We need a benchtop instrument that prepares single cells for sequencing. It takes a chip in its carrier, seals air lines onto the carrier, moves the liquids with air pressure and holds the chip at set temperatures. The buyers are core labs that run the machines all day and pay for their own repairs. Their technicians work with hex keys, and an operator should be able to renew the seal on the carrier without taking a cover off. It's a premium product, about 200 a year.

The carrier is given: 127.76 x 85.48 mm (ANSI/SLAS), 14.35 to 17 mm high, up to 0.1 kg, with a 44 mm chip in the middle that is heated from below. On top, 1 mm ridges surround eight groups of wells (1.4 bar) and two accumulators (4 bar). Each accumulator has a check valve that must be pushed open from above. The seal needs 1100 N on the ridges, for runs of up to ten hours, with the chip anywhere from 4 to 95 °C. I'd like it sealed within 30 seconds of loading. People will lay carriers in crooked and rest a hand on whatever holds them, say 30 N. Anything powered within reach may push with 50 N at most, and nobody may get a hand under the sealing force.

Machines stand side by side, so no air through the sides, and no screws in view at the front or sides. Keep it within 460 mm wide, 750 deep and 450 high when closed, and 45 kg, so that two people can lift it. It runs on 230 V, 350 W, to IEC 61010-1. The software is written for a 10.1 inch 16:9 touchscreen; put two USB sockets at the front and the network at the rear. We're a small instrument builder: we don't weld, and our moulder only makes tools that open straight, with plain slides at most.

## Design

**What the carrier asks for**

1. Load cases. Air lifts the sealing plate with 8 × 17² × 0.14 + 2 × 13² × 0.4 = 459 N. The ridges have about 650 mm² of top, so 1100 N leaves (1100 − 459) / 650 = 1 MPa on them, against 0.4 MPa of air. The structure must also bear the clamp drive's stall force, 2760 N. The open tray must bear 30 N at its front edge.

**Getting the carrier in, and hands out**

2. A tray carries the carrier under a fixed clamp. A hinged lid would have to take the sealing force through its hinge and latch, lead twelve air lines round the hinge, and compete with the screen for the front. The tray travels 250 mm, which brings the carrier's rear edge about 10 mm clear of the chin.

3. Clamp in front, boards and air on a shelf behind it. The chassis is 291 mm wide over its side frames and the housing 410 mm. Putting the 100 mm controller beside the clamp would make it about 510 mm, over the 460 limit.

4. Tray drive. Two miniature ball rails guide it, and a GT2 belt on a 20-tooth pulley moves it. Opening the door takes about 15 N. The 0.42 N m stepper is set to 0.8 of its 1.7 A, so it gives 0.42 × 0.8 / 1.7 / 0.00637 = 31 N: enough to open the door, and below the 50 N limit. A hand's 30 N acts 206 mm ahead of the carriages. That is 6.2 N m, or about 190 N over one carriage's 32 mm steel body, against a 3.72 kN rating.

5. A crooked carrier. The nest's pocket is upright for 6 mm, then opens out by 30° to lead the carrier in; one cut corner keys it. Two light beams run along the tray, 6 mm over a seated 17 mm carrier, and watch it wherever the tray stands.

6. The door has no motor. The tray pushes it open by acetal cams, and springs shut it. A coded switch with two contacts wakes the clamp driver and closes its supply relay. Gates pass downward clamp steps only with the tray home.

**Holding 1100 N for ten hours**

7. A screw, not an air cylinder. At 4 bar, 1230 N needs a 63 mm piston, and the seal would open if the air failed. A Tr12 x 2 screw has a lead angle of 3.3°, well under its friction angle, so it holds without power or brake. At 1.3 A the running motor gives 0.25 N m; through the 10:1 gearbox about 2.3 N m reaches the screw, which makes 1930 N. Near standstill it gives up to 0.55 × 1.3 / 2 = 0.36 N m, hence the 2760 N at stall.

8. Force is sensed, not position. The nut pushes the platen through six disc springs preloaded to 1050 N. After they give 0.4 mm, at 1230 N, a flag breaks a light beam and ends the stroke. This works for any carrier height in the range. A 14.35 mm carrier seals at 24.25 mm of travel, and the lower collars allow 25.

9. Load path. Four 12 mm posts join a 20 mm aluminium bridge to an 8 mm aluminium base. At stall the bridge sees 1380 N × 94 mm over the 64 mm left beside its windows: 30 MPa. The base sees 1380 × 69.5 N mm; if only the strip between the posts carries it, less its holes, that is about 106 MPa at the supports, against a yield of some 240. The same base in steel would add 5.7 kg and use up the mass limit.

10. The carrier sits on fixed acetal pads. The nest floats 4 mm on soft springs, so the clamp's force bypasses the rails.

11. The valves are opened by two small pistons in the ported plate. On a 10 mm bore, 4 bar gives 31 N, against 10 to 15 N of return spring and about 3 N of seal friction.

**Heat under a clamped chip**

12. A 40 mm thermoelectric module lies between a grooved vacuum chuck and an extruded sink. Four springs press the stack together with 400 N. A rigid stack would either miss the chip or take the clamp's load, depending on its tolerances. So the stack floats: the chuck stands 0.5 mm over the pads, and the carrier presses it down against about 70 N.

13. Air enters from below, because the neighbours block the sides. Five intakes give 12,700 mm² before their mesh, and the feet leave roughly twice that around the base. Wire mesh covers the intakes, and the base is closed under supply and pumps, as the bottom of a fire enclosure must be. One rear fan draws through the sink's duct, another cools the electronics.

**A housing that leaves its moulds**

14. Hood and lower shell are PC-ABS V0, 3.5 mm thick and painted. Both turn in toward the black band, which would lock them in a straight-opening mould. Those bevels are moulded in three lengths each, located on lugs and bonded on. The screen leans back 28.5° under one unbroken pane.

**Air, leads and sockets**

15. A 5 bar compressor fills a 0.26 l reservoir with a 6 bar relief valve. Three regulators feed twelve valves on one manifold: eight for wells, two for accumulators, two for valve pistons. Their tubes arch freely over the 22 mm clamp stroke. The vacuum line's liquid trap hangs outside on the rear panel, where its clear bowl can be seen and emptied.

16. Display leads have a loop that lets the hood be lifted 150 mm; those of the rear panel reach 100 mm. Three power headers have the same pins, and swapped plugs could put the supply on the module's output. So each header's shroud has a rib of its own, which lets in only its own plug.

**Making**

- Milled 6061-T6: base, bridge, platen, ported plate, manifold, tray, nest, beams, chuck. Bearing and post seats are bored in one clamping.
- Laser-cut and bent DC01, 1.5 to 3 mm: frames, shelf, rails, brackets. Clinched nuts replace welding.
- Base plate, rear panel and rear rail have their edges broken by 0.4 mm all round, because raw ones can cut a technician's hands. Their holes, slots and ears are deburred.
- Turned: posts, hinge pins, vent pins, spools.
- Moulded: eight painted pieces, five black polycarbonate ones, and the silicone gasket.
- Bought: rails, motors, lead screw, bearings, valves, pumps, supply, computer, display.

**Assembly and service**

- Meshes and dowels go on the base, then the thermal stack, supports and duct.
- Beams, rails, tray, belt and door follow, then posts, platen, bridge and clamp drive.
- Pumps, left frame, shelf with air and boards, right frame, cover.
- Front rail and lead tray, hood with display, lower shell, rear panel, feet.
- For a new seal, the clamp is parked half way down. Forceps pull the gasket off by its tab through the open door, and it rides out on an empty carrier. The new one rides in the same way, and the clamp presses it onto four pins.
- The hood comes off with two screws behind the chin, reached through the open door, and two from behind.
- Without power, a spanner on the screw's lock nut raises the clamp.

**Check against the brief**

- Size: met, 410 × 672 × 401 mm of 460 × 750 × 450.
- Mass: about 40 kg, estimated; to be weighed.
- Carrier, 14.35 to 17 mm: met, with 0.75 mm of travel to spare on the lowest.
- Seal force: not yet shown at closing: 1230 N, of which the gasket's four bosses (160 mm² squeezed by 0.3 mm) take some 50 N on the carrier's deck. That leaves 7% in hand, which the disc springs' tolerance can use up, so the flag must be set in its slots against a load cell. Over ten hours, to be tested before release: the springs lose about 450 N per mm, so a gasket that settles 0.2 mm would bring the ridges below 1100 N. The controller therefore watches the flag's light beam all through the run, and drives the clamp down again whenever it clears.
- 1.4 and 4 bar: 4 bar is the top of the regulators' range; to be tested.
- Sealed in 30 s: met by calculation. Tray 5 s, clamp 12 to 18 s, the longest on a low carrier if the slow approach starts at the same height for all.
- 50 N within reach: met by calculation, 31 N.
- 30 N on the tray: met; about 15 MPa beside the nest's window, where some 240 would yield.
- 4 to 95 °C: to be tested.
- 350 W: module 130, converter 60, compressor 45, vacuum pump 12, valves 13, regulators 9, fans 6 make 275 W before the motors and the supply's own losses. Mains draw to be measured.
- IEC 61010-1: to be tested.
- Hex keys: met for the covers; inside, nuts, spacers and air fittings also need a spanner, and the labs have yet to be asked about that.
- No welding, and moulds with plain slides: met.
- No hand under the sealing force: the door switch and the gates see to it by design; to be tested, with their faults.
- Carriers laid in crooked, and the gasket change through the door: to be tested.
- Side vents, and screws in view at the front or sides: none. Sockets and screen: met.
- Running all day: life not shown; the wear of lead nut, belt and pumps is to be worked out from the labs' runs per day.
- Cost: not costed. Thirteen plastic mouldings are a lot of tooling for 200 a year; the look is what they buy.

Weak spots still open: the insulating frame may creep when hot, and 0.6 mm of creep would cut the module's pressing force to about 330 N; its creep must be measured hot, and a stiffer laminate chosen if the force falls too far. Hood and lower shell have sharp inside corners, which need radii before the moulds are cut.

design.py (build123d, millimetres) builds the pieces and their assembly, and ends with product, the parts list, where each made piece names the folder of its shop programs. Its other words: bodies: what moves as one, the first standing still; joins: how the copies of a body hold; joints: a tree, each at 0 in the pose drawn; stops: copies that meet at the end of a range; couples: gears, screws, belts and cables; followers: pushed along until they touch; springs: their two ends; cables: drawn only; order: each copy with the way it comes from, and how far; show: about six seconds of the product at work; yearly: how many are made in a year; spec: the ratings, loads, sizes and flows of such a product; drives: what moves each axis; tools: tool points with their payload; unit: two parts of one bought reducer or screw. Part 1 of 5:

FILE: design.py
"""Benchtop single-cell preparation instrument: a tray draws a chip carrier in, and a ported plate clamps it on a heated chuck."""

import functools
import math

from build123d import *


# ---------------------------------------------------------------- the skin
# these are injection-moulded
WALL = 3.5  # of the eight painted mouldings
TRIM_WALL = 3  # of the black band
FOOT_H = 13.5
FACE_TILT = 28.5  # the glass leans back by this angle
CHIN_Y, CHIN_Z = -325, 190  # where the face's plane begins
LAND = 1.5  # width of the shells' edges against the band
BAND_IN = 1.8  # the band's face lies this far inside those edges
LAP = 4  # it runs on so far behind them
CREASE_FLAT = 1.4  # the creases are blunted by so much
SEAM = 0.5  # gap between two fixed pieces of the band
LUG, LUG_GAP = (5, 1.5), 0.2  # height and tip of the lugs that locate the bevels, and the glue between the two
LUGS = ((0, 0.7), (2, 0.5), (4, 0.06), (4, 0.25), (4, 0.44), (4, 0.63))  # edge of the crease and share of its length


def face_y(z):
    return CHIN_Y + (z - CHIN_Z) * math.tan(math.radians(FACE_TILT))


# A girdle is a line round the housing. Its right half: the middle of the front, the door's corner, the front corner,
# places along the side, the rear corner and the middle of the back; then the blends at the three corners.
BASE_LINE = (((0, -286, FOOT_H), (100, -279, FOOT_H), (175, -265, FOOT_H), (177, -205, FOOT_H), (177, -140, FOOT_H), (175, -60, FOOT_H),
              (172, 20, FOOT_H), (168, 100, FOOT_H), (163, 190, FOOT_H), (157, 282, FOOT_H), (0, 282, FOOT_H)), (20, 16, 16))
LOW_CREASE = (((0, -313, 66), (113, -307, 66), (193, -298, 102), (197, -224, 105), (198, -146, 115), (196, -61, 139),
               (193, 20, 164), (190, 110, 196), (186, 200, 224), (181, 345, 247), (0, 345, 247)), (12, 11, 14))
BAND_FOOT = (((0, -306, 80), (99, -301, 80), (182, -286, 127), (186, -225, 131), (188, -150, 143), (188, -60, 167),
              (186, 25, 191), (184, 115, 218), (181, 205, 237), (176, 334, 253), (0, 340, 253)), (5, 7, 14))
BAND_HEAD = (((0, -303, 149), (117, -298, 149), (183, -286, 177), (190, -225, 181), (195, -150, 189), (197, -60, 206),
              (195, 25, 223), (192, 115, 240), (187, 205, 253), (177, 322, 266), (0, 328, 266)), (5, 7, 14))
HIGH_CREASE = (((0, face_y(187), 187), (95, face_y(190), 190), (190, face_y(229), 229), (199, -235, 222), (204, -155, 223), (205, -65, 230),
                (202, 25, 239), (197, 115, 250), (191, 205, 260), (182, 333, 272), (0, 333, 272)), (7, 3, 12))
# The roof at the face, half way back and at the tail: the lean of the section, the shoulder's x and z, and the height of the ridge.
ROOF = ((FACE_TILT, 179, 364, 404), (3, 178, 338, 372), (-22, 172, 294, 313))
ROOF_SECTIONS, ROOF_FOOT = 13, 48  # the loft is carried on so far below the crease, and then cut
SHOULDER_BLEND, RIDGE_BLEND, ROOF_CROWN = 13, 34, 2
FACE_R, TAIL_R, SKIRT_R = 2, 12, 4  # rounded edges: round the glass, at the hood's tail, and under the lower shell

FACE = Plane((0, CHIN_Y, CHIN_Z), x_dir=(1, 0, 0), z_dir=(0, -math.cos(math.radians(FACE_TILT)), math.sin(math.radians(FACE_TILT))))
BACK_TILT = math.degrees(math.atan2(LOW_CREASE[0][-1][1] - BASE_LINE[0][-1][1], LOW_CREASE[0][-1][2] - FOOT_H))
BACK = Plane(BASE_LINE[0][-1], x_dir=(-1, 0, 0), z_dir=(0, math.cos(math.radians(BACK_TILT)), -math.sin(math.radians(BACK_TILT))))  # the lower shell's rear face
RIM, GLASS_GAP = 3, 1.2  # painted rim round the glass, and the room between the two
GLASS_T, TAPE_T, TOUCH_T = 2, 1, 0.9
SCREEN_W, SCREEN_H, SCREEN_V = 222.7, 125.3, 115  # the active area of a 10.1 inch 16:9 display, and its middle above the chin, along the face
TOUCH, TOUCH_GAP = (235, 143), 2  # the touch sensor's outline, and the room round it in the hood's window

# ---------------------------------------------------------------- the covers
BASE_Z = FOOT_H + WALL  # underside of the base plate
FRAME_X, SHEET = 144, 1.5  # inner face of the side frames, and the chassis' sheet
EDGE_BREAK = 0.4  # chamfer round the base plate, the rear panel and the rear rail, where hands meet their edges
FRAME_FRONT = -255
FEET = [(x, y) for x in (-124, 124) for y in (-230, 240)]
FOOT_W, FOOT_TAPER = 36, 2.5
SHELL_SCREWS = [(x, y) for x in (-137, 137) for y in (-75, 150)]
HOOD_SCREWS = [(x, -285) for x in (-104, 104)]  # behind the chin; a key reaches them through the open door
FLOOR_OPENINGS = ((180, 64, -214), (260, 256, -84), (256, 120, 144))  # width, length and middle
BACK_WINDOW = (246, 26, 236)  # width, and heights of its lower and upper edge
PANEL_SCREWS = [(x, v) for x in (-133, 133) for v in (35, 115, 195)]  # on the rear face
FRONT_BOSSES, FRONT_BOSS_Z = [(x, -197) for x in (-110, 110)], 358  # under the roof, for the display bracket
REAR_BOSSES, REAR_BOSS_Z = [(x, 297) for x in (-100, 100)], 287
ROOF_RIBS, RIB_T, RIB_H = (0.45, 0.62, 0.79), 1.8, 14  # shares of the way back
DISPLAY_GAP = 0.4  # between the hood and the display, for the touch panel's flat lead
DISPLAY_DEPTH = GLASS_T + TAPE_T + WALL + DISPLAY_GAP  # the display lies so far behind the glass's face
USB_X, USB_Y, USB_Z = 128, -289.3, 48  # middle of the socket's mouth; a USB type A plug with a body of 18 x 9 goes right in
USB_FLOOR_Y = -288.5  # the recess's floor, on the socket's axis
USB_HOLE, USB_LEAN, USB_YAW = (16, 8), 24, 11  # the recess's floor leans like the wall, and runs out toward the corner
USB_RECESS = ((112, 113, 172, 14), (90, 103, 172, 18))  # floor and mouth: inner end at the top and at the bottom, outer end, height
USB_BOARD, USB_BOARD_R, USB_BOARD_Y, USB_BOARD_Z, USB_SCREW = (32, 24), 6, -269, 42.4, (12, 6.5)
DOOR_HALF = (BAND_FOOT[0][1][0], BAND_HEAD[0][1][0])  # at its lower and upper edge
DOOR_Z, DOOR_GAP, DOOR_TOP_GAP = (BAND_FOOT[0][0][2], BAND_HEAD[0][0][2]), 1, 1.5  # the door's running gaps: below and beside it, and under the chin
DOOR_SETTING = 0.8  # the door slides so far each way on its bracket, and is set to even gaps with the covers on
DOOR_KINK = 110  # below this height the seam runs upright, so that the door swings past the corners
CORNER_END, STRIP_END = -278.5, FRAME_X + SHEET + 1  # where the corner meets the strip, and the x at which the strip ends at the back
DOOR_BOSSES, DOOR_BOSS_Y = [(x, z) for x in (-62, 62) for z in (114, 135)], -290
TRIM_POST = 30  # length of the standoffs that carry the black trim
STRIP_BOSSES = [(-170, 163), (0, 201), (150, 235)]
TAIL_BOSS, TAIL_POST = (285, 249), 20  # a shorter standoff holds the strip's narrow end
CORNER_BOSSES = [(128, 118), (128, 148)]
DRAFT = 1

# ---------------------------------------------------------------- the chassis
DECK_T, BASE_REAR = 8, 268
DECK = BASE_Z + DECK_T
CHUCK_Y = -130  # the chuck, the clamp and the nest at home share this centre
FOOT_GRIP = 5
DOWEL_D, DOWEL_L, DOWEL_FIT = 4, 12, 0.02  # a dowel's hole is reamed so much under where it is pressed, and over where it slips
FRAME_SCREWS = (-215, -120, -20, 80, 200)  # into the base plate's edges
FRAME_TOP, FRAME_LIP = 272, 23  # height of the side frames, and width of their flanges
FRAME_NOSE = (105, 162)  # the front flange, which carries a black corner
FRAME_BROW = (-228, 202)  # from here the upper edge rises to the rear
FRONT_RAIL_T, FRONT_RAIL_Y, FRONT_RAIL_Z = 2, -275.5, (160, 205)  # its sheet, and its web's front face
FRONT_RAIL_LEDGE, FRONT_RAIL_EAR = (236, -293), 22  # width and front edge of the ledge on which the display bracket stands; height of the ears
FRONT_RAIL_SCREWS = [(y, 188) for y in (-243, -213)]
FRAME_TAIL = (25, 207)  # the rear flange, along the rear face
# The base is the bottom of the fire enclosure (IEC 61010-1, 9.3.2): it is closed under the supply and the pumps, and wire mesh covers each intake
INTAKE, INTAKES = (32, 80), [(0, -222, 90), *((x, y, 0) for x in (-106, 106) for y in (CHUCK_Y, -22))]  # size; middle and turn; 12700 mm2 in all
INTAKE_RIM, INTAKE_SCREW, MESH_PITCH, MESH_WIRE = 5, 46, 2, 0.5  # the frame that clamps the mesh, and its screws from the middle
SHELF_Z, SHELF_Y, SHELF_LIP, SHELF_EDGE = 150, (-20, 255), 20, 10
SHELF_SCREWS, SHELF_SCREW_Z = (40, 140, 235), 162
GROMMETS, GROMMET_HOLE, GROMMET_BORE = ((-92, 78), (122, 34)), 25, 19
REAR_RAIL_Y, REAR_RAIL_Z, REAR_RAIL_LEDGE = 319, (245.5, 282), 340.5
REAR_RAIL_SCREWS, REAR_SCREW_Z = (290, 305), 262
COVER_Y, COVER_SKIRT, COVER_NOTCH = (-15, 278), 24, (130, 48)  # the tubes come down through a notch, which ends at this y
COVER_SCREWS = [(y, 258) for y in (10, 85, 160)]
BULKHEAD, BULKHEAD_FOOT, BULKHEAD_WINDOW = (240, 200, 2), (216, 62), (196, 82, DOOR_Z[1])  # width, top and sheet; narrower up to this height; the tray's way
BULKHEAD_BASE_SCREW, BULKHEAD_BEAM_SCREW = 40, 74
PANEL_W, PANEL_V = 282, (5, 238)
PANEL_REACH = 100  # every lead and tube of the rear panel is long enough to be plugged in while the panel stands so far off
SINK_FAN, CASE_FAN = (0, 55, 80, 71.5, 35), (-55, 164, 120, 105, 42)  # place on the rear face, size, screw pitch, hub
FAN_T, FAN_FLANGE, GRILLE_SLOT, GRILLE_PITCH = 25, 4, 4.5, 7
INLET_AT, INLET_CUT, INLET_SCREW = (88, 80), (27.5, 47.5), 20  # IEC 60320 C14
NETWORK_AT, NETWORK_CUT, NETWORK_SCREW = (88, 185), (17, 15), 14  # RJ45
DRAIN_AT, DRAIN_D, DRAIN_HEX, DRAIN_L = (-58, 24), 12, (14, 4), 14  # the union for the air filter's tube to a waste bottle: thread, hexagon, and length each side
# The vacuum line's trap is closed, and hangs outside on the rear panel, where its clear bowl is seen, and unscrewed to empty it
VACUUM_TRAP_AT, VACUUM_TRAP, VACUUM_TRAP_PORT, VACUUM_TRAP_SCREW = (-84, 80), (32, 20, 19), 8, 20  # its head's diameter and height, and its axis off the panel
BOWL, BOWL_NECK, BOWL_PITCH = (28, 54, 2), 8, 1.5  # diameter, length and wall; its threaded neck; it holds 15 ml under the element
DISPLAY, DISPLAY_BOARD, DISPLAY_SCREWS = (244, 146, 9), (120, 70, 12), (210, 110)
DISPLAY_BRACKET_W, DISPLAY_BRACKET_T, HOOD_BRACKET_W = 276, 2, 224

# ---------------------------------------------------------------- the thermal stack and the carrier's seat
CARRIER = (127.76, 85.48, 17)  # ANSI/SLAS 1 footprint
CARRIER_KEY, CARRIER_R, CHIP, RIDGE = 6, 3.18, 44, (1, 1.5)  # width and height of the ridges that the gasket seals on
VALVE_PIT, VALVE_SUNK, VALVE_TRAVEL = (5, 2.5), 1, 1.4  # an accumulator's check valve: its pit, and how far its head lies under the carrier's top
SEAT_Z = 114  # tops of the pads, which take the clamp's force
CHUCK_PROUD = 0.5  # the stack floats on springs: the chuck stands so far over the pads, and the carrier presses it level against 70 N
CHUCK_Z = SEAT_Z + CHUCK_PROUD
SINK_W, SINK_L, SINK_H, SINK_SLAB, SINK_WALL = 80, 180, 78, 10.5, 8
FINS, FIN_PITCH, FIN_ROOT, FIN_TIP, FIN_GAP = 6, 8.8, 2.6, 2, 1.5
SINK_SCREWS, SINK_FLOAT, SINK_SPRING_SEAT = [(x, y) for x in (-36, 36) for y in (-50, 50)], 2, (8, 5.5)  # the seat's bore and depth in the base plate
SINK_SPRING = (7.6, 0.9, SINK_FLOAT + SINK_SPRING_SEAT[1])
SINK_FOOT = DECK + SINK_FLOAT
SINK_Z = SINK_FOOT + SINK_H
MODULE_W, MODULE_T, MODULE_SEAT = 40, 4, 0.5  # the module lies in a shallow pocket of the sink and of the chuck
CHUCK_W, CHUCK_T, CHUCK_REBATE, CHUCK_BORES = 45, 6.5, 2.5, 3  # its bores lie so far under the top
CHUCK_PORT, CHUCK_GROOVE, GROOVE_W, GROOVE_DEEP = 12, 15, 1.5, 0.5  # the groove runs from the vacuum port round to the detector's
PROBE_D, PROBE_L, SINK_PROBE_X, FUSE_X = 2, 15, 19, 6  # the thermal fuse lies beside the chuck's probe
HOLDER, HOLDER_ARM_GAP = (72, 56, 8), 0.3  # the insulating frame
STACK_SCREWS, STACK_SHOULDER = [(x, y) for x in (-27.6, 27.6) for y in (-15, 15)], 25  # reached between the outer fins and the walls
STACK_ACCESS = 9  # holes in the base plate, through which these screws and their springs come out
STACK_SPRING = (7.6, 1.4, 13.5)  # outside, wire, fitted length; the four press the module with 400 N
CUTOUT_AT, CUTOUT_PITCH = (51, 38), 24  # on the sink's left wall
SUPPORT_X, SUPPORT, PAD = 50.5, (20, 76, 85), (17, 72, 4)
SUPPORT_SCREW, SUPPORT_DOWEL, PAD_SCREW = 27, 12, 24
DUCT_W, DUCT_H, DUCT_FLANGE, DUCT_SCREWS = 88, 85, 15.5, (-20, 100, 240)  # inside sizes
FOAM_T, FOAM_SQUEEZE = 8, 1.5  # the seals in the duct's two ends
DUCT_SCREW_X = DUCT_W / 2 + 11.5

# ---------------------------------------------------------------- the tray axis
TRAY_TRAVEL, RAIL_X, RAIL_Z = 250, 80, 103
BEAM_T, BEAM_REAR, BEAM_LIP, BEAM_NOSE = 16, 56, 1.5, 5
BEAM_SCREWS, BEAM_DOWELS = (-200, -85, 30), (-170, 0)
RAIL_W, RAIL_H, RAIL_L, RAIL_PITCH, RAIL_GRIP = 12, 8, 295, 25, 3.5  # miniature ball rail, size 12
CARRIAGE, CARRIAGE_PITCH, CARRIAGE_Y = (27, 45.4, 13), 20, 10.5
RAIL_Y = CARRIAGE_Y - TRAY_TRAVEL / 2
RAIL_SCREWS = [RAIL_Y + (k - 5.5) * RAIL_PITCH for k in range(12)]
BUFFER_D = 10
BUFFERS = (CARRIAGE_Y + (CARRIAGE[1] + BUFFER_D) / 2, CARRIAGE_Y - TRAY_TRAVEL - (CARRIAGE[1] + BUFFER_D) / 2)
TRAY_Z, TRAY_T, TRAY_W, TRAY_Y = RAIL_Z + CARRIAGE[2], 8, 190, (-192, 52)
NEST, NEST_POCKET, NEST_LEDGE, NEST_RIM = (140, 100, 18), (128.3, 86), (4, 2), 8  # the pocket takes an ANSI/SLAS 1 carrier
NEST_CORNER, NEST_FLARE = 1.6, 30  # the standard's sharpest corner; above the rim's height the pocket opens out by this angle
NEST_SPAN, NEST_EAR, NEST_GAPS, NEST_FLOAT, NEST_PLAY = 180, 5.5, (84, 44), 4, 0.4  # the ears land on the tray 0.5 past the float
GUIDE, GUIDE_HOLE = (4, 10, 7, 7, 3), 4.3  # the shoulder screws of nest and sink: shoulder, its length, the thread's length, head and its height
NEST_SCREWS = [(x, y) for x in (-83, 83) for y in (-40, 40)]
NEST_SPRINGS, NEST_SPRING, SPRING_SEAT = [(x, y) for x in (-77, 77) for y in (-30, 30)], (6.4, 0.4, 12), (7, 5, 2.5)  # seat: bore, depth in tray and nest
BLADE_X, BLADE_Y, BLADE, BLADE_SCREW = 99, 32, (21, 24, 44, 2), (15, 6)  # foot, width, leg and sheet of the belt bracket, which is also the flag
BELT_Z, BELT_W, BELT_PITCH, BELT_BACK, BELT_LAND, BELT_TOOTH = 92, 6, 2, 0.376, 0.254, 0.706  # GT2
PULLEY_TEETH = 20
PULLEY_R = PULLEY_TEETH * BELT_PITCH / (2 * math.pi)
BELT_X, IDLER_Y, TRAY_MOTOR_Y = BLADE_X + BELT_BACK + PULLEY_R, -243, 103
BELT_PLATE_T, BELT_PLATE_SCREW = 4, 6
IDLER_L, IDLER_BRACKET, IDLER_SCREWS, BELT_SETTING = 10, (28, 18, 3), (48, 64), 3  # idler and motor each slide so far
MOTOR_W, MOTOR_PITCH, MOTOR_PILOT, TRAY_MOTOR_L, CLAMP_MOTOR_L = 42.3, 31, 22, 40, 48  # NEMA 17
TRAY_MOTOR_Z, MOTOR_BRACKET, MOTOR_FOOT = 75, (50, 48, 17, 2), (14, 37)  # inside width, length, foot and sheet; the foot's slots
OPTO_SLOT, OPTO_SCREW = 10, (9.5, 9)  # the slot's distance from the seat; the screws beside and behind the beam
TRAY_SWITCHES, TRAY_SWITCH_Z = (BLADE_Y + 10, BLADE_Y - TRAY_TRAVEL - 10), 85
# Two light beams run along the tray, 6 over a seated carrier, from eyes behind the clamp to reflectors on the tray's front edge.
# A perched carrier breaks one wherever the tray stands, so the tray doesn't start in; the beams lie 8 under the chin
EYE, EYE_AT, EYE_SCREWS, EYE_AIM = (8, 22, 14), (35, -48, 141), ((4, -3), (18, -3)), 1  # the right lens; the screws from it; the rear hole is a slot, so much each way
EYE_BRACKET = (-50, -24, 14, 132)  # front and rear of its ears, its own rear, and the ears' lower edge
REFLECTOR, REFLECTOR_SCREW = (24, 28, 4), 7

# ---------------------------------------------------------------- the door's hinge
HINGE_Y, HINGE_Z, HINGE_D, DOOR_SWING = -289, 96, 3, 90
STOP_AT, STOP_D = (10, 2), 4  # the stop pin, behind and above the hinge
CAM_X, CAM_T, CAM_NOSE, CAM_R, CAM_HEEL, CAM_SCREWS = RAIL_X + BEAM_T / 2 + 0.3, 7, (16.6, 28), 3, 12, ((8.5, 16), (10, 25.5))
DOOR_WEB = (12, 51)  # above the hinge
DOOR_SWITCH, DOOR_SWITCH_SCREW, DOOR_SWITCH_GRIP = (36, 26, 13), (11, 19), 10.5  # the coded switch and its magnet have the same case; its screws beside the middle and off the working face
DOOR_SWITCH_Z, DOOR_SWITCH_GAP = 150, 6  # the switch looks down on the magnet, from above the doorway
SPOOL, DOOR_SPRING = (5.5, 12, 9, 1.5), (7, 0.8, 12)  # barrel, length, flange and its thickness; mean diameter, wire and coils
HINGE_PLAY, SPOOL_BORE, DOOR_PRELOAD = 0.06, 3.1, 90  # the springs are wound up by this angle when the door is shut
CLIP_T, CLIP_GROOVE, PIN_END = 0.6, 2.3, 1.5  # DIN 6799
PIN_SPAN = (RAIL_X - BEAM_T / 2 - SPOOL[1] - SPOOL[3] - 0.1, CAM_X + CAM_T + 0.1)  # between the clips

# ---------------------------------------------------------------- the clamp
CLAMP_TRAVEL, CLAMP_LEAD, CLAMP_RATIO = 22, 2, 10
CLAMP_SEALED = 21.6  # the carrier is seated at 21; here its ridges squeeze the gasket by a fifth
CLAMP_SPARE = 3  # the lower collars let the platen go so much further, to seal an ANSI/SLAS 2 carrier of 14.35
POSTS, POST_D, POST_PLAY, POST_SEAT, POST_THREAD = [(x, y) for x in (-120, 120) for y in (-52, 52)], 12, 0.03, 2, 16
PLATEN_Z, PLATEN = 171, (269, 132, 15)
PLATEN_TOP = PLATEN_Z + PLATEN[2]
BUSH, COLLAR, COLLAR_SCREW = (18, 20, 24, 3), (28, 11), (9.5, 4)  # outside, length, flange and its thickness; outside and width; the seat of the screw's head
BRIDGE_Z, BRIDGE, BRIDGE_WINDOW = 240, (269, 140, 20), (44, 36, 76)  # the tubes rise through two windows, and a driver reaches the plate's screws through them
BRIDGE_TOP = BRIDGE_Z + BRIDGE[2]
POST_L = BRIDGE_Z - DECK + 2 * POST_SEAT
PLATE, GASKET, GASKET_HOLE = (132, 90, 16), (126, 84, 3), 6  # the gasket is of 60 Shore A
GASKET_PINS, GASKET_PIN, GASKET_GRIP = [(x, y) for x in (-49, 49) for y in (-36, 36)], (8, 3.2), 0.4  # a pin's length, and how far it stands out; the gasket's holes are so much tighter
GASKET_BOSS, GASKET_FUNNEL = (8, 1.2), (5.6, 0.8)  # under and over each of these holes; the funnel catches a pin that is 1.2 off
GASKET_SKIRT, GASKET_WINDOW = (CHIP - 0.2, 2, 1.5, 30), 38  # outside, length of its upright part and of its lead-in, and that one's angle
GASKET_TAB = (20, 24)  # with the clamp parked half way down, forceps reach it through the open door; the gasket drops on the carrier, and rides out on it
PLATE_Z = PLATEN_Z - PLATE[2]
PLATE_SCREWS, PLATE_DOWELS = [(x, y) for x in (-55, 55) for y in (-33, 33)], [(0, -38), (0, 38)]
ZONES, ZONE = [(x, y) for x in (-33, 33) for y in (30, 10, -10, -30)], 17  # groups of wells, and their size inside the ridge
ACCUMULATORS, ACCUMULATOR = [(x, 22) for x in (-53, 53)], 13
VENTS, VENT_BORE, VENT_DEEP, VENT_STROKE = [(x, 0) for x in (-53, 53)], 10, 13.5, 2.5
VENT_PISTON, VENT_NECK, VENT_STEM, VENT_SPRING = 5, 5, 3, (8.6, 0.8, VENT_DEEP - 5)  # the spring gives 10 to 15 N, against 3 N at the seal
VENT_TIP = 0.4  # the raised pin stands so far out of the gasket; on a sealed carrier its last 1 of stroke opens the valve
PORT_D, CORD, SEAL_DEEP, PORT_RING, VENT_RING, PISTON_RING = 2.5, 1.5, 1.15, 4, 13, 7  # the O-rings by their bores
NUT_D, NUT_FLANGE, NUT_SCREW, NUT_HUB = 16, (34, 54, 6), 21, (22, 18)  # Tr12 x 2
DISCS, DISC, PACK_H, PACK_WASHER = 6, (31.5, 16.3, 1.25), 11, 1.5
NUT_Z = PLATEN_TOP + PACK_H + 2 * PACK_WASHER
SCREW_D, SCREW_END, JOURNAL_D, DRIVE_D, DRIVE_END = 12, 173, 10, 8, 279
BEARING, BEARING_SHOULDER, SPACER_L, LOCK_NUT = (26, 8), 21, 5, (16, 6)  # 7000, angular contact; the nut's flats and height
RETAINER, RETAINER_PITCH = (42, 4), 28
STANDOFFS, STANDOFF_L, MOTOR_PLATE = [(x, y) for x in (-19, 19) for y in (-28, 28)], 35, (50, 68, 6)
GEARBOX_Z, GEARBOX, GEARBOX_CIRCLE, GEARBOX_SHAFT = BRIDGE_TOP + STANDOFF_L + MOTOR_PLATE[2], (36, 27), 28, 20
COUPLING_Z, COUPLING, COUPLING_SCREW = 268.5, (20, 25), 5
FLAG_X, CLAMP_UP_Z, SWITCH_PLATE, SWITCH_PLATE_SCREW = 78, 227, (52, 210, 258, 4), 15
# A flag on the nut dips into a switch on the platen when the disc springs have given by PACK_TRIP, at 1230 N: that ends the stroke on a carrier of any height
PACK_TRIP, PACK_BEAM, PACK_FLAG_SCREW, PACK_SETTING = 0.4, (40, 211), 8, 2  # the beam's y and z; the flag's screws, and the length of their slots
PACK_BRACKET, PACK_BRACKET_SCREWS = (16, 30, 41, 3), (15, 24)  # width, foot, height and sheet; its screws, from the switch's seat

# ---------------------------------------------------------------- air and electrics
MANIFOLD_AT, MANIFOLD = (0, 38), (120, 96, 20)
ROWS, VALVE_ROW, VALVE_SCREW = (-40, 0, 40), (-38, -26, -14, -2), 11  # each row has its own regulator and gallery
REGULATOR_Y, REGULATOR_PORT, REGULATOR_SCREW, GALLERY_D = 20, 7, 16, 7
MANIFOLD_SCREWS = [(x, y) for x in (-20, 20) for y in (-32, 40)]
RESERVOIR_AT, RESERVOIR, RESERVOIR_SCREWS = (108, 170), (56, 150, 40), [(x, y) for x in (-14, 14) for y in (-45, 45)]  # diameter, length, height of its axis
MOUNT = 15
COMPRESSOR = ((103, 208), (74, 104), (29, 44), 44, 66)  # place, foot plate, its holes, motor diameter and height
VACUUM_PUMP = ((-87, 208), (46, 92), (16, 39), 32, 56)
TRAP_AT, TRAP_SCREW, TRAP_PORT_Z, TRAP_DRAIN_Z = (128, 14), 20, 72, 9  # the filter between reservoir and manifold
RELEASE_AT, VACUUM_SENSOR_AT, IN_LINE_SCREW = (-101, 100), (-74, 80), 15
SUPPLY_AT, SUPPLY, SUPPLY_HOLES = (137, 87), (215, 115, 30), (150, 50)
CONVERTER_AT, CONVERTER, CONVERTER_HOLES = (79, 215), (128, 60, 25), (80, 30)
READER_AT, READER, READER_SCREW = (-216, 132), (28, 22, 20), 9
EARTH_AT, PANEL_EARTH_AT = (266, 132), (88, 132)  # studs on the left frame and on the rear panel
CLIP_BAND, CLIP_W, CLIP_EAR = 1.2, 10, 8  # P-clips: the screw lies so far from the cable's skin
LOOM_D, LOOMS = 10, ((56, (-170, -70)), (212, (-170, -45)))  # two looms along the left frame: height, and places of their clips
BRIDGE_CLIP, BRIDGE_CLIP_D = (66, 20), 4  # holds the clamp motor's cable
LEAD_TRAY, LEAD_TRAY_SCREW = (256, 203, 258), 80  # width, and heights of its underside and its upper edge
LEAD_CLIP, LEAD_CLIP_D = (-104, -254), 8  # holds the leads of display and touch panel on that tray
BOARD_T, BOARD_POST = 1.6, 8
BOARD_Z = SHELF_Z - SHEET + BOARD_POST
BOARDS = {"controller": ((24, 172), (100, 140)), "bridge": ((-102, 23), (68, 76)), "computer": ((-86, 174), (102, 146))}  # place and size
BOARD_HOLE_IN = 4
PLUGS = {  # the keyed headers, on their boards
    "controller": {**{f"valve {k + 1}": (10 * (k % 6) - 26, 8 * (k // 6) - 62) for k in range(12)}, **{f"regulator {k + 1}": (20 * k - 20, -46) for k in range(3)},
                   **{name: (-42, 10 * k - 52) for k, name in enumerate(("tray home", "tray out", "door", "vacuum", "chuck", "sink", "release", "vacuum pump"))},
                   **{name: (42, 10 * k - 52) for k, name in enumerate(("clamp up", "clamp down", "pressure"))},
                   "bridge": (-42, 32), "serial": (-42, 46), "left eye": (-42, 57), "right eye": (34, -62), "clamp motor": (42, -14), "tray motor": (42, 12), "compressor": (42, 36),
                   "power": (-24, 62), "sink fan": (4, 62), "case fan": (20, 62)},
    "bridge": {"power": (-10, 31), "control": (4, 31), "fuse": (15, 31), "load": (0, -32)},
}
USB_PLUG, USB_LEGS = (0, 7.5), (6.57, USB_Y + 10.3 - USB_BOARD_Y, 2.3)  # the socket's shell: place and size of its legs' holes, 10.3 behind its mouth
PLUG_PITCH = 3.96  # of the power headers; each one's shroud has a rib of its own, and takes only its own plug

PITCH = {2: 0.4, 3: 0.5, 4: 0.7, 5: 0.8, 6: 1, 8: 1}  # M8 is fine
CLEAR = {2: 2.4, 3: 3.4, 4: 4.5, 5: 5.5, 6: 6.6}
CLINCH = {3: (4.2, 6.3, 1.5), 4: (5.4, 7.9, 2), 5: (6.4, 8.7, 2)}  # hole, body and height
ABOVE, BELOW, LEFT, RIGHT, FRONT, REAR = (0, 0, 1), (0, 0, -1), (-1, 0, 0), (1, 0, 0), (0, -1, 0), (0, 1, 0)
UP, DOWN = (Align.CENTER, Align.CENTER, Align.MIN), (Align.CENTER, Align.CENTER, Align.MAX)


# ---------------------------------------------------------------- hole patterns and heights that follow from these sizes
def grid(width, length):
    return [(x * width / 2, y * length / 2) for x in (-1, 1) for y in (-1, 1)]


def pump_feet(pump):
    return [(x + pump[0][0], y + pump[0][1]) for x, y in grid(2 * pump[2][0], 2 * pump[2][1])]


SUPPORT_HOLES = [(s * SUPPORT_X, CHUCK_Y + y) for s in (-1, 1) for y in (-SUPPORT_SCREW, SUPPORT_SCREW)]
SUPPORT_PINS = [(s * SUPPORT_X, CHUCK_Y + y) for s in (-1, 1) for y in (-SUPPORT_DOWEL, SUPPORT_DOWEL)]
BEAM_HOLES, BEAM_PINS = ([(s * RAIL_X, y) for s in (-1, 1) for y in row] for row in (BEAM_SCREWS, BEAM_DOWELS))
DUCT_HOLES = [(s * DUCT_SCREW_X, y) for s in (-1, 1) for y in DUCT_SCREWS]
MOTOR_FEET = [(BELT_X + x, TRAY_MOTOR_Y + y) for x, y in grid(2 * MOTOR_FOOT[0], 2 * MOTOR_FOOT[1])]
INTAKE_PLACES = [Pos(x, y) * Rot(0, 0, turn) for x, y, turn in INTAKES]
INTAKE_HOLES = [tuple((place * Pos(0, s * INTAKE_SCREW)).position)[:2] for place in INTAKE_PLACES for s in (-1, 1)]
TRAP_HOLES = [(TRAP_AT[0], TRAP_AT[1] + s * TRAP_SCREW) for s in (-1, 1)]
IN_LINE_HOLES = [(x, y + s * IN_LINE_SCREW) for x, y in (RELEASE_AT, VACUUM_SENSOR_AT) for s in (-1, 1)]
LOOM_SCREWS = [(y, z - LOOM_D / 2 - CLIP_EAR) for z, row in LOOMS for y in row]
BRIDGE_CLIP_SCREW = (BRIDGE_CLIP[0] + BRIDGE_CLIP_D / 2 + CLIP_EAR, BRIDGE_CLIP[1])
TUB_BACK = BACK.offset(-WALL * math.cos(math.radians(BACK_TILT)))  # inner face of the lower shell's rear wall
BULKHEAD_SCREWS = [(s * x, z) for x, z in ((BULKHEAD_BASE_SCREW, BASE_Z + DECK_T / 2), (RAIL_X, BULKHEAD_BEAM_SCREW)) for s in (-1, 1)]
MAGNET_Z = DOOR_SWITCH_Z - DOOR_SWITCH_GAP
DOOR_SENSOR_SCREWS, MAGNET_SCREWS = ([(s * DOOR_SWITCH_SCREW[0], z) for s in (-1, 1)] for z in (DOOR_SWITCH_Z + DOOR_SWITCH_SCREW[1], MAGNET_Z - DOOR_SWITCH_SCREW[1]))
EYE_EAR = EYE_AT[0] - EYE[0] / 2  # outer face of the eye bracket's ears
EYE_HOLES = [(EYE_AT[1] + y, EYE_AT[2] + z) for y, z in EYE_SCREWS]
REFLECTOR_HOLES = [(s * EYE_AT[0] + t * REFLECTOR_SCREW, TRAY_T / 2) for s in (-1, 1) for t in (-1, 1)]  # in the tray's front edge
LEAD_TRAY_Y = CHUCK_Y - BRIDGE[1] / 2  # the bridge's front face
LEAD_CLIP_SCREW = (LEAD_CLIP[0], LEAD_CLIP[1] + LEAD_CLIP_D / 2 + CLIP_EAR)
HOOD_Z = FRONT_RAIL_Z[1]  # the display bracket's underside
HOLDER_Z = CHUCK_Z - 0.5 - HOLDER[2]
SWITCH_HOLES = [(y + s * OPTO_SCREW[0], TRAY_SWITCH_Z - OPTO_SCREW[1]) for y in TRAY_SWITCHES for s in (-1, 1)]
CARRIAGE_HOLES = [(s * RAIL_X + x, CARRIAGE_Y + y) for s in (-1, 1) for x, y in grid(CARRIAGE_PITCH, CARRIAGE_PITCH)]
BLADE_HOLES = [(s * (BLADE_X - BLADE_SCREW[0]), BLADE_Y + t * BLADE_SCREW[1]) for s in (-1, 1) for t in (-1, 1)]
IDLER_Z = BELT_Z - IDLER_L / 2
PORTS = ZONES + ACCUMULATORS
FLAG_Y = BRIDGE[1] / 2 - OPTO_SLOT + BLADE[3] / 2  # outer face of the clamp's flag
FLAG_HOLES = [(FLAG_X + s * BLADE_SCREW[1], FLAG_Y - BLADE_SCREW[0]) for s in (-1, 1)]
SWITCH_X = BLADE[1] / 2 - 3  # the beam lies 3 inside the flag's edge
CLAMP_SWITCH_HOLES = [(SWITCH_X + OPTO_SCREW[1], CLAMP_UP_Z + s * OPTO_SCREW[0]) for s in (-1, 1)]
PACK_SEAT = ((NUT_FLANGE[0] + BLADE[3]) / 2 - OPTO_SLOT, PACK_BEAM[0] + OPTO_SCREW[1])  # where the switch's screws enter their bracket
PACK_BRACKET_HOLES = [(PACK_SEAT[0] - x, PACK_SEAT[1]) for x in PACK_BRACKET_SCREWS]
PACK_FLAG_HOLES = [(s * PACK_FLAG_SCREW, NUT_FLANGE[2] / 2) for s in (-1, 1)]  # in the side of the nut's flange
VALVES = [(x, y) for x in ROWS for y in VALVE_ROW]
SUPPLY_GALLERY = REGULATOR_Y + REGULATOR_PORT

# ---------------------------------------------------------------- sizes of the bought parts
HEADS = {"ISO4762": {2: (3.8, 2, 1.5), 3: (5.5, 3, 2.5), 4: (7, 4, 3), 5: (8.5, 5, 4), 6: (10, 6, 5)},  # diameter, height and key
         "ISO7380": {3: (5.7, 1.65, 2), 4: (7.6, 2.2, 2.5), 5: (9.5, 2.75, 3), 6: (10.5, 3.3, 4)},
         "ISO10642": {3: (6.72, 1.86, 2)}, "ISO4026": {3: (3, 0, 1.5), 4: (4, 0, 2), 5: (5, 0, 2.5)}}
NUTS = {"ISO4032 M4": (7, 3.2, 3.2), "ISO10511 M3": (5.5, 2.4, 4), "ISO10511 M4": (7, 3.2, 5), "ISO7040 M5": (8, 4.7, 6.2)}  # across flats, hexagon and overall height
WASHER = (7, 3.2, 0.5)  # ISO 7089 M3
PULLEY_HUB, PULLEY_D = 7, 16
PULLEY_Z = BELT_Z - PULLEY_HUB - 4.5
COUPLING_SCREWS = (COUPLING_SCREW, COUPLING[1] - COUPLING_SCREW)
FITTING_H, BARB_L, VALVE_TOP, REGULATOR_TOP = 16.7, 8, 36, 62
RESERVOIR_WALL, RESERVOIR_BOSSES = 3, (-30, 30)
RESERVOIR_PORTS = ((12, RESERVOIR[2]), (0, RESERVOIR[2] - (RESERVOIR[0] - PORT_D) / 2 + RESERVOIR_WALL))  # the outlet is at the very bottom, so that no water stays
TERMINALS = [(SUPPLY[0] / 2 - 8.5, -SUPPLY[1] / 2 + 3 + (k + 0.5) * 9.5, SUPPLY[2] - 10.5) for k in range(9)]  # L, N, earth, three of 0 V, three of 24 V
CONVERTER_TERMINALS = [(s * (CONVERTER[0] / 2 - 6), y, CONVERTER[2] - 8) for s in (-1, 1) for y in (-6, 6)]  # 24 V in at the front, 12 V out at the rear
COMPUTER_SOCKETS = {"display": (-28, -64), "touch": (-8, -64), "reader": (8, -64), "left": (-44, 0), "right": (24, -64), "serial": (44, -20), "network": (-20, 64), "power": (14, 64)}
INLET_TABS = {"live": (-7, -15.5), "neutral": (7, -15.5), "earth": (0, -11.5), "live in": (-4, 10.5), "neutral in": (4, 10.5), "live out": (-4, 17.5), "neutral out": (4, 17.5)}


# ---------------------------------------------------------------- the skin's curves and solids
def unit(v):
    return Vector(v).normalized()


def blend(before, corner, after, size):
    """The arc that rounds a corner, from size before it to size after it."""
    a, b = unit(before - corner), unit(after - corner)
    weight = math.sin(math.radians(a.get_angle(b)) / 2)
    return Edge.make_bezier(corner + a * size, corner, corner + b * size, weights=[1, weight, 1])


def places(line, inset=0.0, rise=0.0):
    """The places of a girdle, moved inward and up."""
    points = [Vector(p) for p in line[0]]
    out = []
    for k, p in enumerate(points):
        if k in (0, len(points) - 1):
            step = Vector(0, 1 if k == 0 else -1, 0)
        else:
            m, n = (unit((a.Y - b.Y, b.X - a.X, 0)) for a, b in ((points[k - 1], p), (p, points[k + 1])))
            step = (m + n) / (1 + m.dot(n))
        out.append(p + step * inset + Vector(0, 0, rise))
    return out


def girdle(line, inset=0.0, rise=0.0, level=None):
    """The edges of a girdle, in a closed loop; level lays it flat at that height."""
    p = [q if level is None else Vector(q.X, q.Y, level) for q in places(line, inset, rise)]
    door, front, rear = (blend(p[k - 1], p[k], p[k + 1], max(size - inset * shrink, 1.5)) for k, size, shrink in zip((1, 2, -2), line[1], (0, 0.8, 0.8)))
    side = Edge.make_spline([front @ 1, *p[3:-2], rear @ 0], [front % 1, rear % 0])
    half = [door, Edge.make_line(door @ 1, front @ 0), front, side, rear]
    across = lambda end, middle: Edge.make_bezier(Vector(-end.X, end.Y, end.Z), middle * 2 - Vector(0, end.Y, end.Z), end)
    return [across(door @ 0, p[0]), *half, across(rear @ 1, p[-1]), *(e.mirror(Plane.YZ) for e in half)]


def lofted(girdles, ring=False):
    """The solid ruled from girdle to girdle: a ring that closes on itself, or a body with a flat first and last one."""
    pairs = zip(girdles, girdles[1:] + girdles[:1] if ring else girdles[1:])
    faces = [Face.make_surface_from_curves(a, b) for low, high in pairs for a, b in zip(low, high)]
    return Solid(Shell(faces if ring else [*faces, Face(Wire(girdles[0])), Face(Wire(girdles[-1]))]))


def roof_row(t):
    """The high crease's point and the roof's row, the share t of the way back."""
    front, tail = Vector(HIGH_CREASE[0][2]), Vector(HIGH_CREASE[0][-2])
    across = Plane(front + (tail - front) * t, z_dir=(0, 1, 0))
    crease = {0: front, 1: tail}[t] if t in (0, 1) else Vector(girdle(HIGH_CREASE)[4].intersect(across)[0])
    return crease, [a * (1 - t) * (1 - 2 * t) + 4 * b * t * (1 - t) + c * t * (2 * t - 1) for a, b, c in zip(*ROOF)]


def roof_section(t, inset):
    """The outline across the hood."""
    crease, (lean, xs, zs, ridge) = roof_row(t)
    at = lambda x, z: Vector(x, crease.Y + (z - crease.Z) * math.tan(math.radians(lean)), z)
    foot = crease.Z - ROOF_FOOT
    slope = (crease.X - xs) / (zs - crease.Z)
    low = at(crease.X + slope * (crease.Z - foot) - inset * math.hypot(1, slope), foot - inset)
    corner, top = at(xs - inset * (1 - 0.8 * slope), zs - inset * 0.85), at(0, ridge - inset)
    crown = (corner + top) / 2 + (at(0, 2 * ROOF_CROWN) - at(0, 0))
    shoulder = blend(low, corner, crown, SHOULDER_BLEND - inset / 2)
    peak = blend(crown, top, Vector(-crown.X, crown.Y, crown.Z), RIDGE_BLEND)
    half = [Edge.make_line(low, shoulder @ 0), shoulder, Edge.make_bezier(shoulder @ 1, crown, peak @ 0)]
    return Wire([*half, peak, *(e.mirror(Plane.YZ) for e in half), Edge.make_line(Vector(-low.X, low.Y, low.Z), low)])


def end_edges(solid, end):
    """The edges round the front (0) or back (-1) face of the roof, without its foot."""
    return solid.faces().filter_by(GeomType.PLANE).filter_by(lambda f: abs(f.normal_at().Y) > 0.8).sort_by(Axis.Y)[end].edges().sort_by(Axis.Z)[1:]


@functools.cache
def roof_body(inset=0.0):
    """The hood's outside, or with inset the room inside it."""
    solid = Solid.make_loft([roof_section(k / (ROOF_SECTIONS - 1), inset) for k in range(ROOF_SECTIONS)])
    if inset:
        tail = Plane(HIGH_CREASE[0][-1], z_dir=(0, math.cos(math.radians(ROOF[-1][0])), -math.sin(math.radians(ROOF[-1][0]))))
        solid = solid.split(FACE.offset(-inset - GLASS_T - TAPE_T), Keep.BOTTOM).split(tail.offset(-inset), Keep.BOTTOM)
    else:
        solid = solid.fillet(FACE_R, end_edges(solid, 0))
    return solid.fillet(TAIL_R - inset, end_edges(solid, -1))


def glass_outline(inset):
    """The seven-sided outline of the face, in the face's plane."""
    v = lambda z: (z - CHIN_Z) / math.cos(math.radians(FACE_TILT))
    (_, _, z0), (x1, _, z1), (x2, _, z2) = HIGH_CREASE[0][:3]
    _, xs, zs, ridge = ROOF[0]
    crown = ((xs / 2), v((zs + ridge) / 2 + 2 * ROOF_CROWN))
    half = [Vector(*p) for p in ((0, v(z0)), (x1, v(z1)), (x2, v(z2)), (xs, v(zs)), crown, (0, v(ridge)))]
    p = places(([tuple(q) for q in half],), inset)
    chin, wide, shoulder = (blend(p[k - 1], p[k], p[k + 1], size) for k, size in ((1, 7), (2, 4), (3, SHOULDER_BLEND - inset / 2)))
    peak = blend(p[4], p[5], Vector(-p[4].X, p[4].Y), RIDGE_BLEND)
    right = [chin, Edge.make_line(chin @ 1, wide @ 0), wide, Edge.make_line(wide @ 1, shoulder @ 0), shoulder, Edge.make_bezier(shoulder @ 1, p[4], peak @ 0)]
    a = chin @ 0
    return Wire([Edge.make_bezier(Vector(-a.X, a.Y), p[0] * 2 - Vector(0, a.Y), a), *right, peak, *(e.mirror(Plane.YZ) for e in right)])


@functools.cache
def under_hood(rise=0.0):
    """All that lies below the seam on the high crease."""
    return lofted([girdle(HIGH_CREASE, -30, level=120), girdle(HIGH_CREASE, -30, rise), girdle(HIGH_CREASE, 0, rise), girdle(HIGH_CREASE, 11, rise), girdle(HIGH_CREASE, 13, level=165)])


@functools.cache
def tub_body():
    """The lower shell before it gets its openings."""
    solid = lofted([girdle(BASE_LINE), girdle(LOW_CREASE), girdle(LOW_CREASE, WALL), girdle(BASE_LINE, WALL - WALL * math.tan(math.radians(BACK_TILT)), WALL)])
    return solid.fillet(SKIRT_R, solid.faces().sort_by(Axis.Z)[0].edges())


@functools.cache
def tub_core():
    """All that lies inside the middle of the lower shell's wall."""
    return lofted([girdle(BASE_LINE, WALL / 2, WALL / 2), girdle(LOW_CREASE, WALL / 2, -0.3), girdle(LOW_CREASE, WALL, level=290)])


@functools.cache
def band_core(depth=TRIM_WALL / 2):
    """All that lies deeper than depth behind the black band's face."""
    mid = BAND_IN + depth
    return lofted([girdle(BAND_FOOT, mid, level=30), girdle(BAND_FOOT, mid), girdle(BAND_HEAD, mid), girdle(BAND_HEAD, mid, level=320)])


@functools.cache
def band_body():
    """The whole black band, which is cut into the door, the corners and the strips."""
    back = BAND_IN + TRIM_WALL
    return lofted([girdle(BAND_FOOT, BAND_IN, -LAP), girdle(BAND_FOOT, BAND_IN), girdle(BAND_HEAD, BAND_IN), girdle(BAND_HEAD, BAND_IN, LAP),
                   girdle(BAND_HEAD, back, LAP), girdle(BAND_HEAD, back), girdle(BAND_FOOT, back), girdle(BAND_FOOT, back, -LAP)], ring=True)


# ---------------------------------------------------------------- the covers
def prism(plane, points, depth):
    """A polygon on a plane, drawn out along the plane's normal."""
    return Solid.extrude(Face(Wire.make_polygon([plane.from_local_coords(p) for p in points])), plane.z_dir * depth)


def boss(end, way, d, length):
    """A drafted boss whose free end is at end, and whose root lies along way."""
    return Solid.make_cone(d / 2, d / 2 + length * math.tan(math.radians(DRAFT)), length, Plane(end, z_dir=way))

def insert_hole(end, way, thread, depth):
    """The drafted hole in a boss; a heat-set insert is melted into its mouth."""
    return Solid.make_cone((thread + 1) / 2, (thread + 1) / 2 - depth * math.tan(math.radians(0.6)), depth, Plane(end, z_dir=way))


def largest(shape):
    return max(shape.solids(), key=lambda s: s.volume)


def hood_openings(reach):
    """The glass's recess, drawn along y by reach from its floor, and the window that takes the touch sensor."""
    slant = 1 / math.cos(math.radians(FACE_TILT))
    floor = Pos(0, (GLASS_T + TAPE_T) * slant, 0) * (FACE * Face(glass_outline(RIM)))
    middle = SCREEN_V - (GLASS_T + TAPE_T + TOUCH_T / 2) * math.tan(math.radians(FACE_TILT))
    corners = lambda grow: [(x * (TOUCH[0] / 2 + TOUCH_GAP + grow), middle + v * (TOUCH[1] / 2 + TOUCH_GAP + grow)) for x, v in ((-1, -1), (1, -1), (1, 1), (-1, 1))]
    window = Solid.make_loft([Pos(0, y * slant, 0) * Wire.make_polygon([FACE.from_local_coords(p) for p in corners(grow)]) for y, grow in ((GLASS_T + TAPE_T + WALL + 0.5, 0), (1, 0.3))])
    return Solid.extrude(floor, Vector(0, -reach, 0)), window


def roof_rib(t):
    """A drafted rib across the roof."""
    crease, (_, xs, zs, ridge) = roof_row(t)
    y = crease.Y
    side = lambda s: Wire.make_polygon([(x, y + s * (RIB_T / 2 + (z - zs + RIB_H) * math.tan(math.radians(DRAFT / 2))), z)
                                        for x, z in ((-xs, zs - RIB_H), (0, ridge - RIB_H), (xs, zs - RIB_H), (xs, ridge + 5), (-xs, ridge + 5))])
    return Solid.make_loft([side(-1), side(1)], ruled=True)


def crease_lugs(lines, within):
    """Drafted ribs on a shell's inside that reach across the crease: the bevels are located on them, and bonded to them too."""
    crease, edge, way = lines
    joint, lip, lugs = girdle(crease, WALL), girdle(edge, LAND - 0.2, -(LAP + 0.3) * way), []
    for k, t in LUGS:
        at, along = joint[k] @ t, joint[k] % t
        inward, normal = unit((-along.Y, along.X, 0)), along.cross(lip[k] @ t - at)
        tip = LUG_GAP - way * LUG[0] * normal.Z / normal.dot(inward)
        outline = ((LUG_GAP, 0), (tip, LUG[0]), (tip + LUG[1], LUG[0]), (tip + LUG[1] + 1, -50), (-WALL, -50), (-WALL, -1), (LUG_GAP, -1))
        side = lambda s: Wire.make_polygon([at + inward * u + Vector(0, 0, way * v) + along / math.hypot(along.X, along.Y) * s * (RIB_T / 2 - v * math.tan(math.radians(DRAFT / 2)))
                                            for u, v in outline])
        lugs += both_sides(largest(Solid.make_loft([side(-1), side(1)], ruled=True) & within))
    return lugs


@functools.cache
def hood_blank():
    """The hood with its ribs and bosses, before the face is opened."""
    bosses = [(x, y, FRONT_BOSS_Z) for x, y in FRONT_BOSSES] + [(x, y, REAR_BOSS_Z) for x, y in REAR_BOSSES]
    inside = [roof_rib(t) for t in ROOF_RIBS] + [boss(end, (0, 0, 1), 9, 35).cut(insert_hole(end, (0, 0, 1), 4, 36)) for end in bosses]
    with BuildPart() as hood:
        add(roof_body())
        add(roof_body(WALL).cut(*inside), mode=Mode.SUBTRACT)
        add(under_hood(), mode=Mode.SUBTRACT)
        add(crease_lugs(UPPER, roof_body(WALL / 2)))
    return largest(hood.part)


def make_hood():
    with BuildPart() as hood:
        add(hood_blank())
        for opening in hood_openings(10):
            add(opening, mode=Mode.SUBTRACT)
    return hood.part


# The faces that turn in toward the band would lock the hood and the lower shell in their moulds. They are moulded in three lengths each,
# bonded on along the creases and to the shell's lugs, and painted with the shell
UPPER, LOWER = (HIGH_CREASE, BAND_HEAD, -1), (LOW_CREASE, BAND_FOOT, 1)  # crease, edge against the band, and the way from one to the other


def bevel_ring(crease, edge, way):
    return lofted([girdle(crease), girdle(crease, 0.05, CREASE_FLAT * way), girdle(edge), girdle(edge, LAND),
                   girdle(edge, LAND - 0.2, -(LAP + 0.3) * way), girdle(crease, WALL)], ring=True)


def bevel_regions(crease, edge, way, grow=0.0):
    """What lies before the joint at the front corners, and the gap at the back that the rear rail closes."""
    a, b = (girdle(line)[3] @ 1 + Vector(0, 1 + grow, 0) for line in (crease, edge))
    joint = lambda z: a.Y + (b.Y - a.Y) * (z - a.Z) / (b.Z - a.Z)
    low, high = crease[0][0][2] - 70, a.Z + 70
    front = prism(Plane.YZ.offset(-300), [(-420, low), (joint(low), low), (joint(high), high), (-420, high)], 600)
    back = prism(Plane.XZ.offset(-300), [(s * (STRIP_END + grow - way * (z - crease[0][-1][2]) / 25), z) for s, z in ((-1, 230), (1, 230), (1, 290), (-1, 290))], -100)
    return front, back


def front_bevel(lines):
    with BuildPart() as bevel:
        add(bevel_ring(*lines))
        add(bevel_regions(*lines)[0], mode=Mode.INTERSECT)
    return bevel.part


@functools.cache
def side_bevel(lines, hand):
    with BuildPart() as bevel:
        add(bevel_ring(*lines))
        add(bevel_regions(*lines), mode=Mode.SUBTRACT)
    return bevel.solids().sort_by(Axis.X)[0 if hand < 0 else -1]


def make_screen_surround():
    return front_bevel(UPPER)


def make_left_skirt():
    return side_bevel(UPPER, -1)


def make_right_skirt():
    return side_bevel(UPPER, 1)


def make_front_bevel():
    return front_bevel(LOWER)


def make_left_bevel():
    return side_bevel(LOWER, -1)


def make_right_bevel():
    return side_bevel(LOWER, 1)


def usb_floor(x, z, behind=0.0):
    """The point of the right USB recess's floor at x and z."""
    return Vector(x, USB_FLOOR_Y + behind + (x - USB_X) * math.tan(math.radians(USB_YAW)) - (z - USB_Z) * math.tan(math.radians(USB_LEAN)), z)


def both_sides(solid):
    return [solid, solid.mirror(Plane.YZ)]


def shell_front_openings(reach):
    """The right USB recess with the socket's hole, drawn along y out to reach."""
    def outline(row, behind):
        top, bottom, out, high = row
        return Wire.make_polygon([usb_floor(x, USB_Z + s * high / 2, behind) for x, s in ((top, 1), (bottom, -1), (out, -1), (out, 1))])
    recess = Solid.make_loft([outline(USB_RECESS[0], 0), outline(USB_RECESS[1], -8), outline(USB_RECESS[1], -reach)], ruled=True)
    hole = Solid.extrude_taper(Plane((USB_X, USB_FLOOR_Y - 4.5, USB_Z), x_dir=(1, 0, 0), z_dir=(0, 1, 0)) * Face(Wire.make_rect(*USB_HOLE).fillet_2d(1, Wire.make_rect(*USB_HOLE).vertices())), (0, 14, 0), DRAFT)
    return recess.fuse(hole)


def shell_back_openings(reach):
    """The rear window and the panel's screw holes, drawn along y out to reach."""
    width, low, high = BACK_WINDOW
    lean = math.tan(math.radians(BACK_TILT))
    def outline(out, grow):
        wire = Wire.make_polygon([(x * (width / 2 + grow), BACK.origin.Y + (z - FOOT_H) * lean + out, z) for x, z in ((-1, low - grow), (1, low - grow), (1, high + grow), (-1, high + grow))])
        return wire.fillet_2d(8 + grow, wire.vertices())
    window = Solid.make_loft([outline(-WALL - 1, 0), outline(1, 0.2), outline(reach, 0.2)], ruled=True)
    return [window, *(Solid.make_cylinder(3.25, reach + WALL + 2, Plane(BACK.from_local_coords(p) - Vector(0, WALL + 2, 0), z_dir=(0, 1, 0))) for p in PANEL_SCREWS)]


@functools.cache
def shell_blank():
    """The lower shell with its floor openings, holes, pads and bosses."""
    level = lambda z, behind, x0, x1: Wire.make_polygon([usb_floor(x0, z, -8), usb_floor(x1, z, -8), usb_floor(x1, z, behind), usb_floor(x0, z, behind)])
    pad = Solid.make_loft([level(27, -2.9, 104, 168), level(USB_Z - 7, 2.5, 105, 167), level(USB_Z + 9.5, 2.5, 106, 166)], ruled=True) & tub_core()
    posts = [(s * USB_X + x, USB_BOARD_Y + USB_SCREW[1], USB_BOARD_Z) for s in (-1, 1) for x in (-USB_SCREW[0], USB_SCREW[0])]
    with BuildPart() as shell:
        add(tub_body())
        add(both_sides(largest(pad)))
        add(crease_lugs(LOWER, tub_core()))
        add([boss(end, (0, 0, -1), 7, USB_BOARD_Z - BASE_Z + 1) for end in posts])
        add([insert_hole(end, (0, 0, -1), 3, USB_BOARD_Z - BASE_Z + 0.5) for end in posts], mode=Mode.SUBTRACT)
        with BuildSketch(Plane.XY.offset(FOOT_H - 1)):
            for width, length, y in FLOOR_OPENINGS:
                with Locations((0, y)):
                    RectangleRounded(width, length, 12)
        extrude(amount=WALL + 2, taper=-2 * DRAFT, mode=Mode.SUBTRACT)
        with BuildSketch(Plane.XY.offset(FOOT_H)):
            for holes, d in ((FEET, 7), (SHELL_SCREWS, 5)):
                with Locations(*holes):
                    Circle(d / 2)
        extrude(amount=WALL, mode=Mode.SUBTRACT)
    return shell.part


def make_lower_shell():
    with BuildPart() as shell:
        add(shell_blank())
        add(both_sides(shell_front_openings(12)), mode=Mode.SUBTRACT)
        add(shell_back_openings(3), mode=Mode.SUBTRACT)
    return shell.part


def door_edge(z, gap):
    """The x of the slanted seam beside the door."""
    return DOOR_HALF[0] + (DOOR_HALF[1] - DOOR_HALF[0]) * (z - DOOR_Z[0]) / (DOOR_Z[1] - DOOR_Z[0]) + gap


def band_foot(x):
    """The height of the band's lower edge beside the door."""
    (x0, _, z0), (x1, _, z1) = BAND_FOOT[0][1:3]
    return z0 + (z1 - z0) * (x - x0) / (x1 - x0)


def trim(region, ends, way):
    """A piece of the black band, with bosses for inserts on its back."""
    with BuildPart() as piece:
        add(band_body())
        add(region, mode=Mode.INTERSECT)
        add([largest(boss(end, way, 7.5, 25) & band_core()) for end in ends])
        add([largest(insert_hole(end, way, 3, 25) & band_core(TRIM_WALL * 0.7)) for end in ends], mode=Mode.SUBTRACT)
    return piece.part


def make_door():
    low, high = DOOR_Z[0] + DOOR_GAP, DOOR_Z[1] - DOOR_TOP_GAP
    side = door_edge(DOOR_KINK, -DOOR_GAP / 2)
    right = [(DOOR_HALF[0] - 5, low), (DOOR_HALF[0], low + 0.9), (side, band_foot(side) + DOOR_GAP), (side, DOOR_KINK), (door_edge(high, -DOOR_GAP / 2), high)]
    outline = right + [(-x, z) for x, z in right[::-1]]
    return trim(prism(Plane.XZ.offset(280), outline, 40), [(x, DOOR_BOSS_Y, z) for x, z in DOOR_BOSSES], (0, -1, 0))


@functools.cache
def make_right_corner():
    side, high = door_edge(DOOR_KINK, DOOR_GAP / 2), DOOR_Z[1] + LAP / 2
    (x0, _, z0), (x1, _, z1) = BAND_FOOT[0][2], BAND_HEAD[0][2]
    outline = [(side, DOOR_KINK), (side, band_foot(side) - LAP / 2), (x0 - 3, z0 - LAP / 2), (220, z0 + 20), (220, z1 + 18), (x1 - 2, z1 + LAP / 2), (door_edge(high, DOOR_GAP / 2), high)]
    return trim(prism(Plane.XZ.offset(-CORNER_END), outline, 40), [(x, FRAME_FRONT - TRIM_POST, z) for x, z in CORNER_BOSSES], (0, -1, 0))


def make_left_corner():
    with BuildPart() as corner:
        add(make_right_corner())
        mirror(about=Plane.YZ, mode=Mode.REPLACE)
    return corner.part


@functools.cache
def make_right_strip():
    outline = [(STRIP_END, CORNER_END + SEAM), (220, CORNER_END + SEAM), (220, 360), (STRIP_END, 360)]
    ends = [(FRAME_X + SHEET + TRIM_POST, y, z) for y, z in STRIP_BOSSES] + [(FRAME_X + SHEET + TAIL_POST, *TAIL_BOSS)]
    return trim(prism(Plane.XY.offset(100), outline, 200), ends, (1, 0, 0))


def make_left_strip():
    with BuildPart() as strip:
        add(make_right_strip())
        mirror(about=Plane.YZ, mode=Mode.REPLACE)
    return strip.part


def make_front_glass():
    """One unbroken pane. The black tape behind it is the screen's border, and seals it to the hood all round."""
    with BuildPart() as glass:
        with BuildSketch():
            add(Face(glass_outline(RIM + GLASS_GAP)))
        extrude(amount=-GLASS_T)
    return glass.part


def make_glass_tape():
    with BuildPart() as tape:
        with BuildSketch():
            add(Face(glass_outline(RIM + GLASS_GAP + 0.5)))
            with Locations((0, SCREEN_V)):
                RectangleRounded(SCREEN_W + 1.5, SCREEN_H + 1.5, 1.5, mode=Mode.SUBTRACT)
        extrude(amount=TAPE_T)
    return tape.part


# ---------------------------------------------------------------- features
def facing(way, points):
    """A location at each point, with its z axis along way."""
    return [Location(Plane(p, z_dir=way)) for p in points]


def level(points, z, origin=(0, 0)):
    return [(x + origin[0], y + origin[1], z) for x, y in points]


def bore(d, depth):
    Cylinder(d / 2, depth, align=DOWN, mode=Mode.SUBTRACT)


def tapped(size, depth):
    """A blind thread, drilled three pitches deeper."""
    bore(size, depth)
    bore(size - PITCH[size], depth + 3 * PITCH[size])
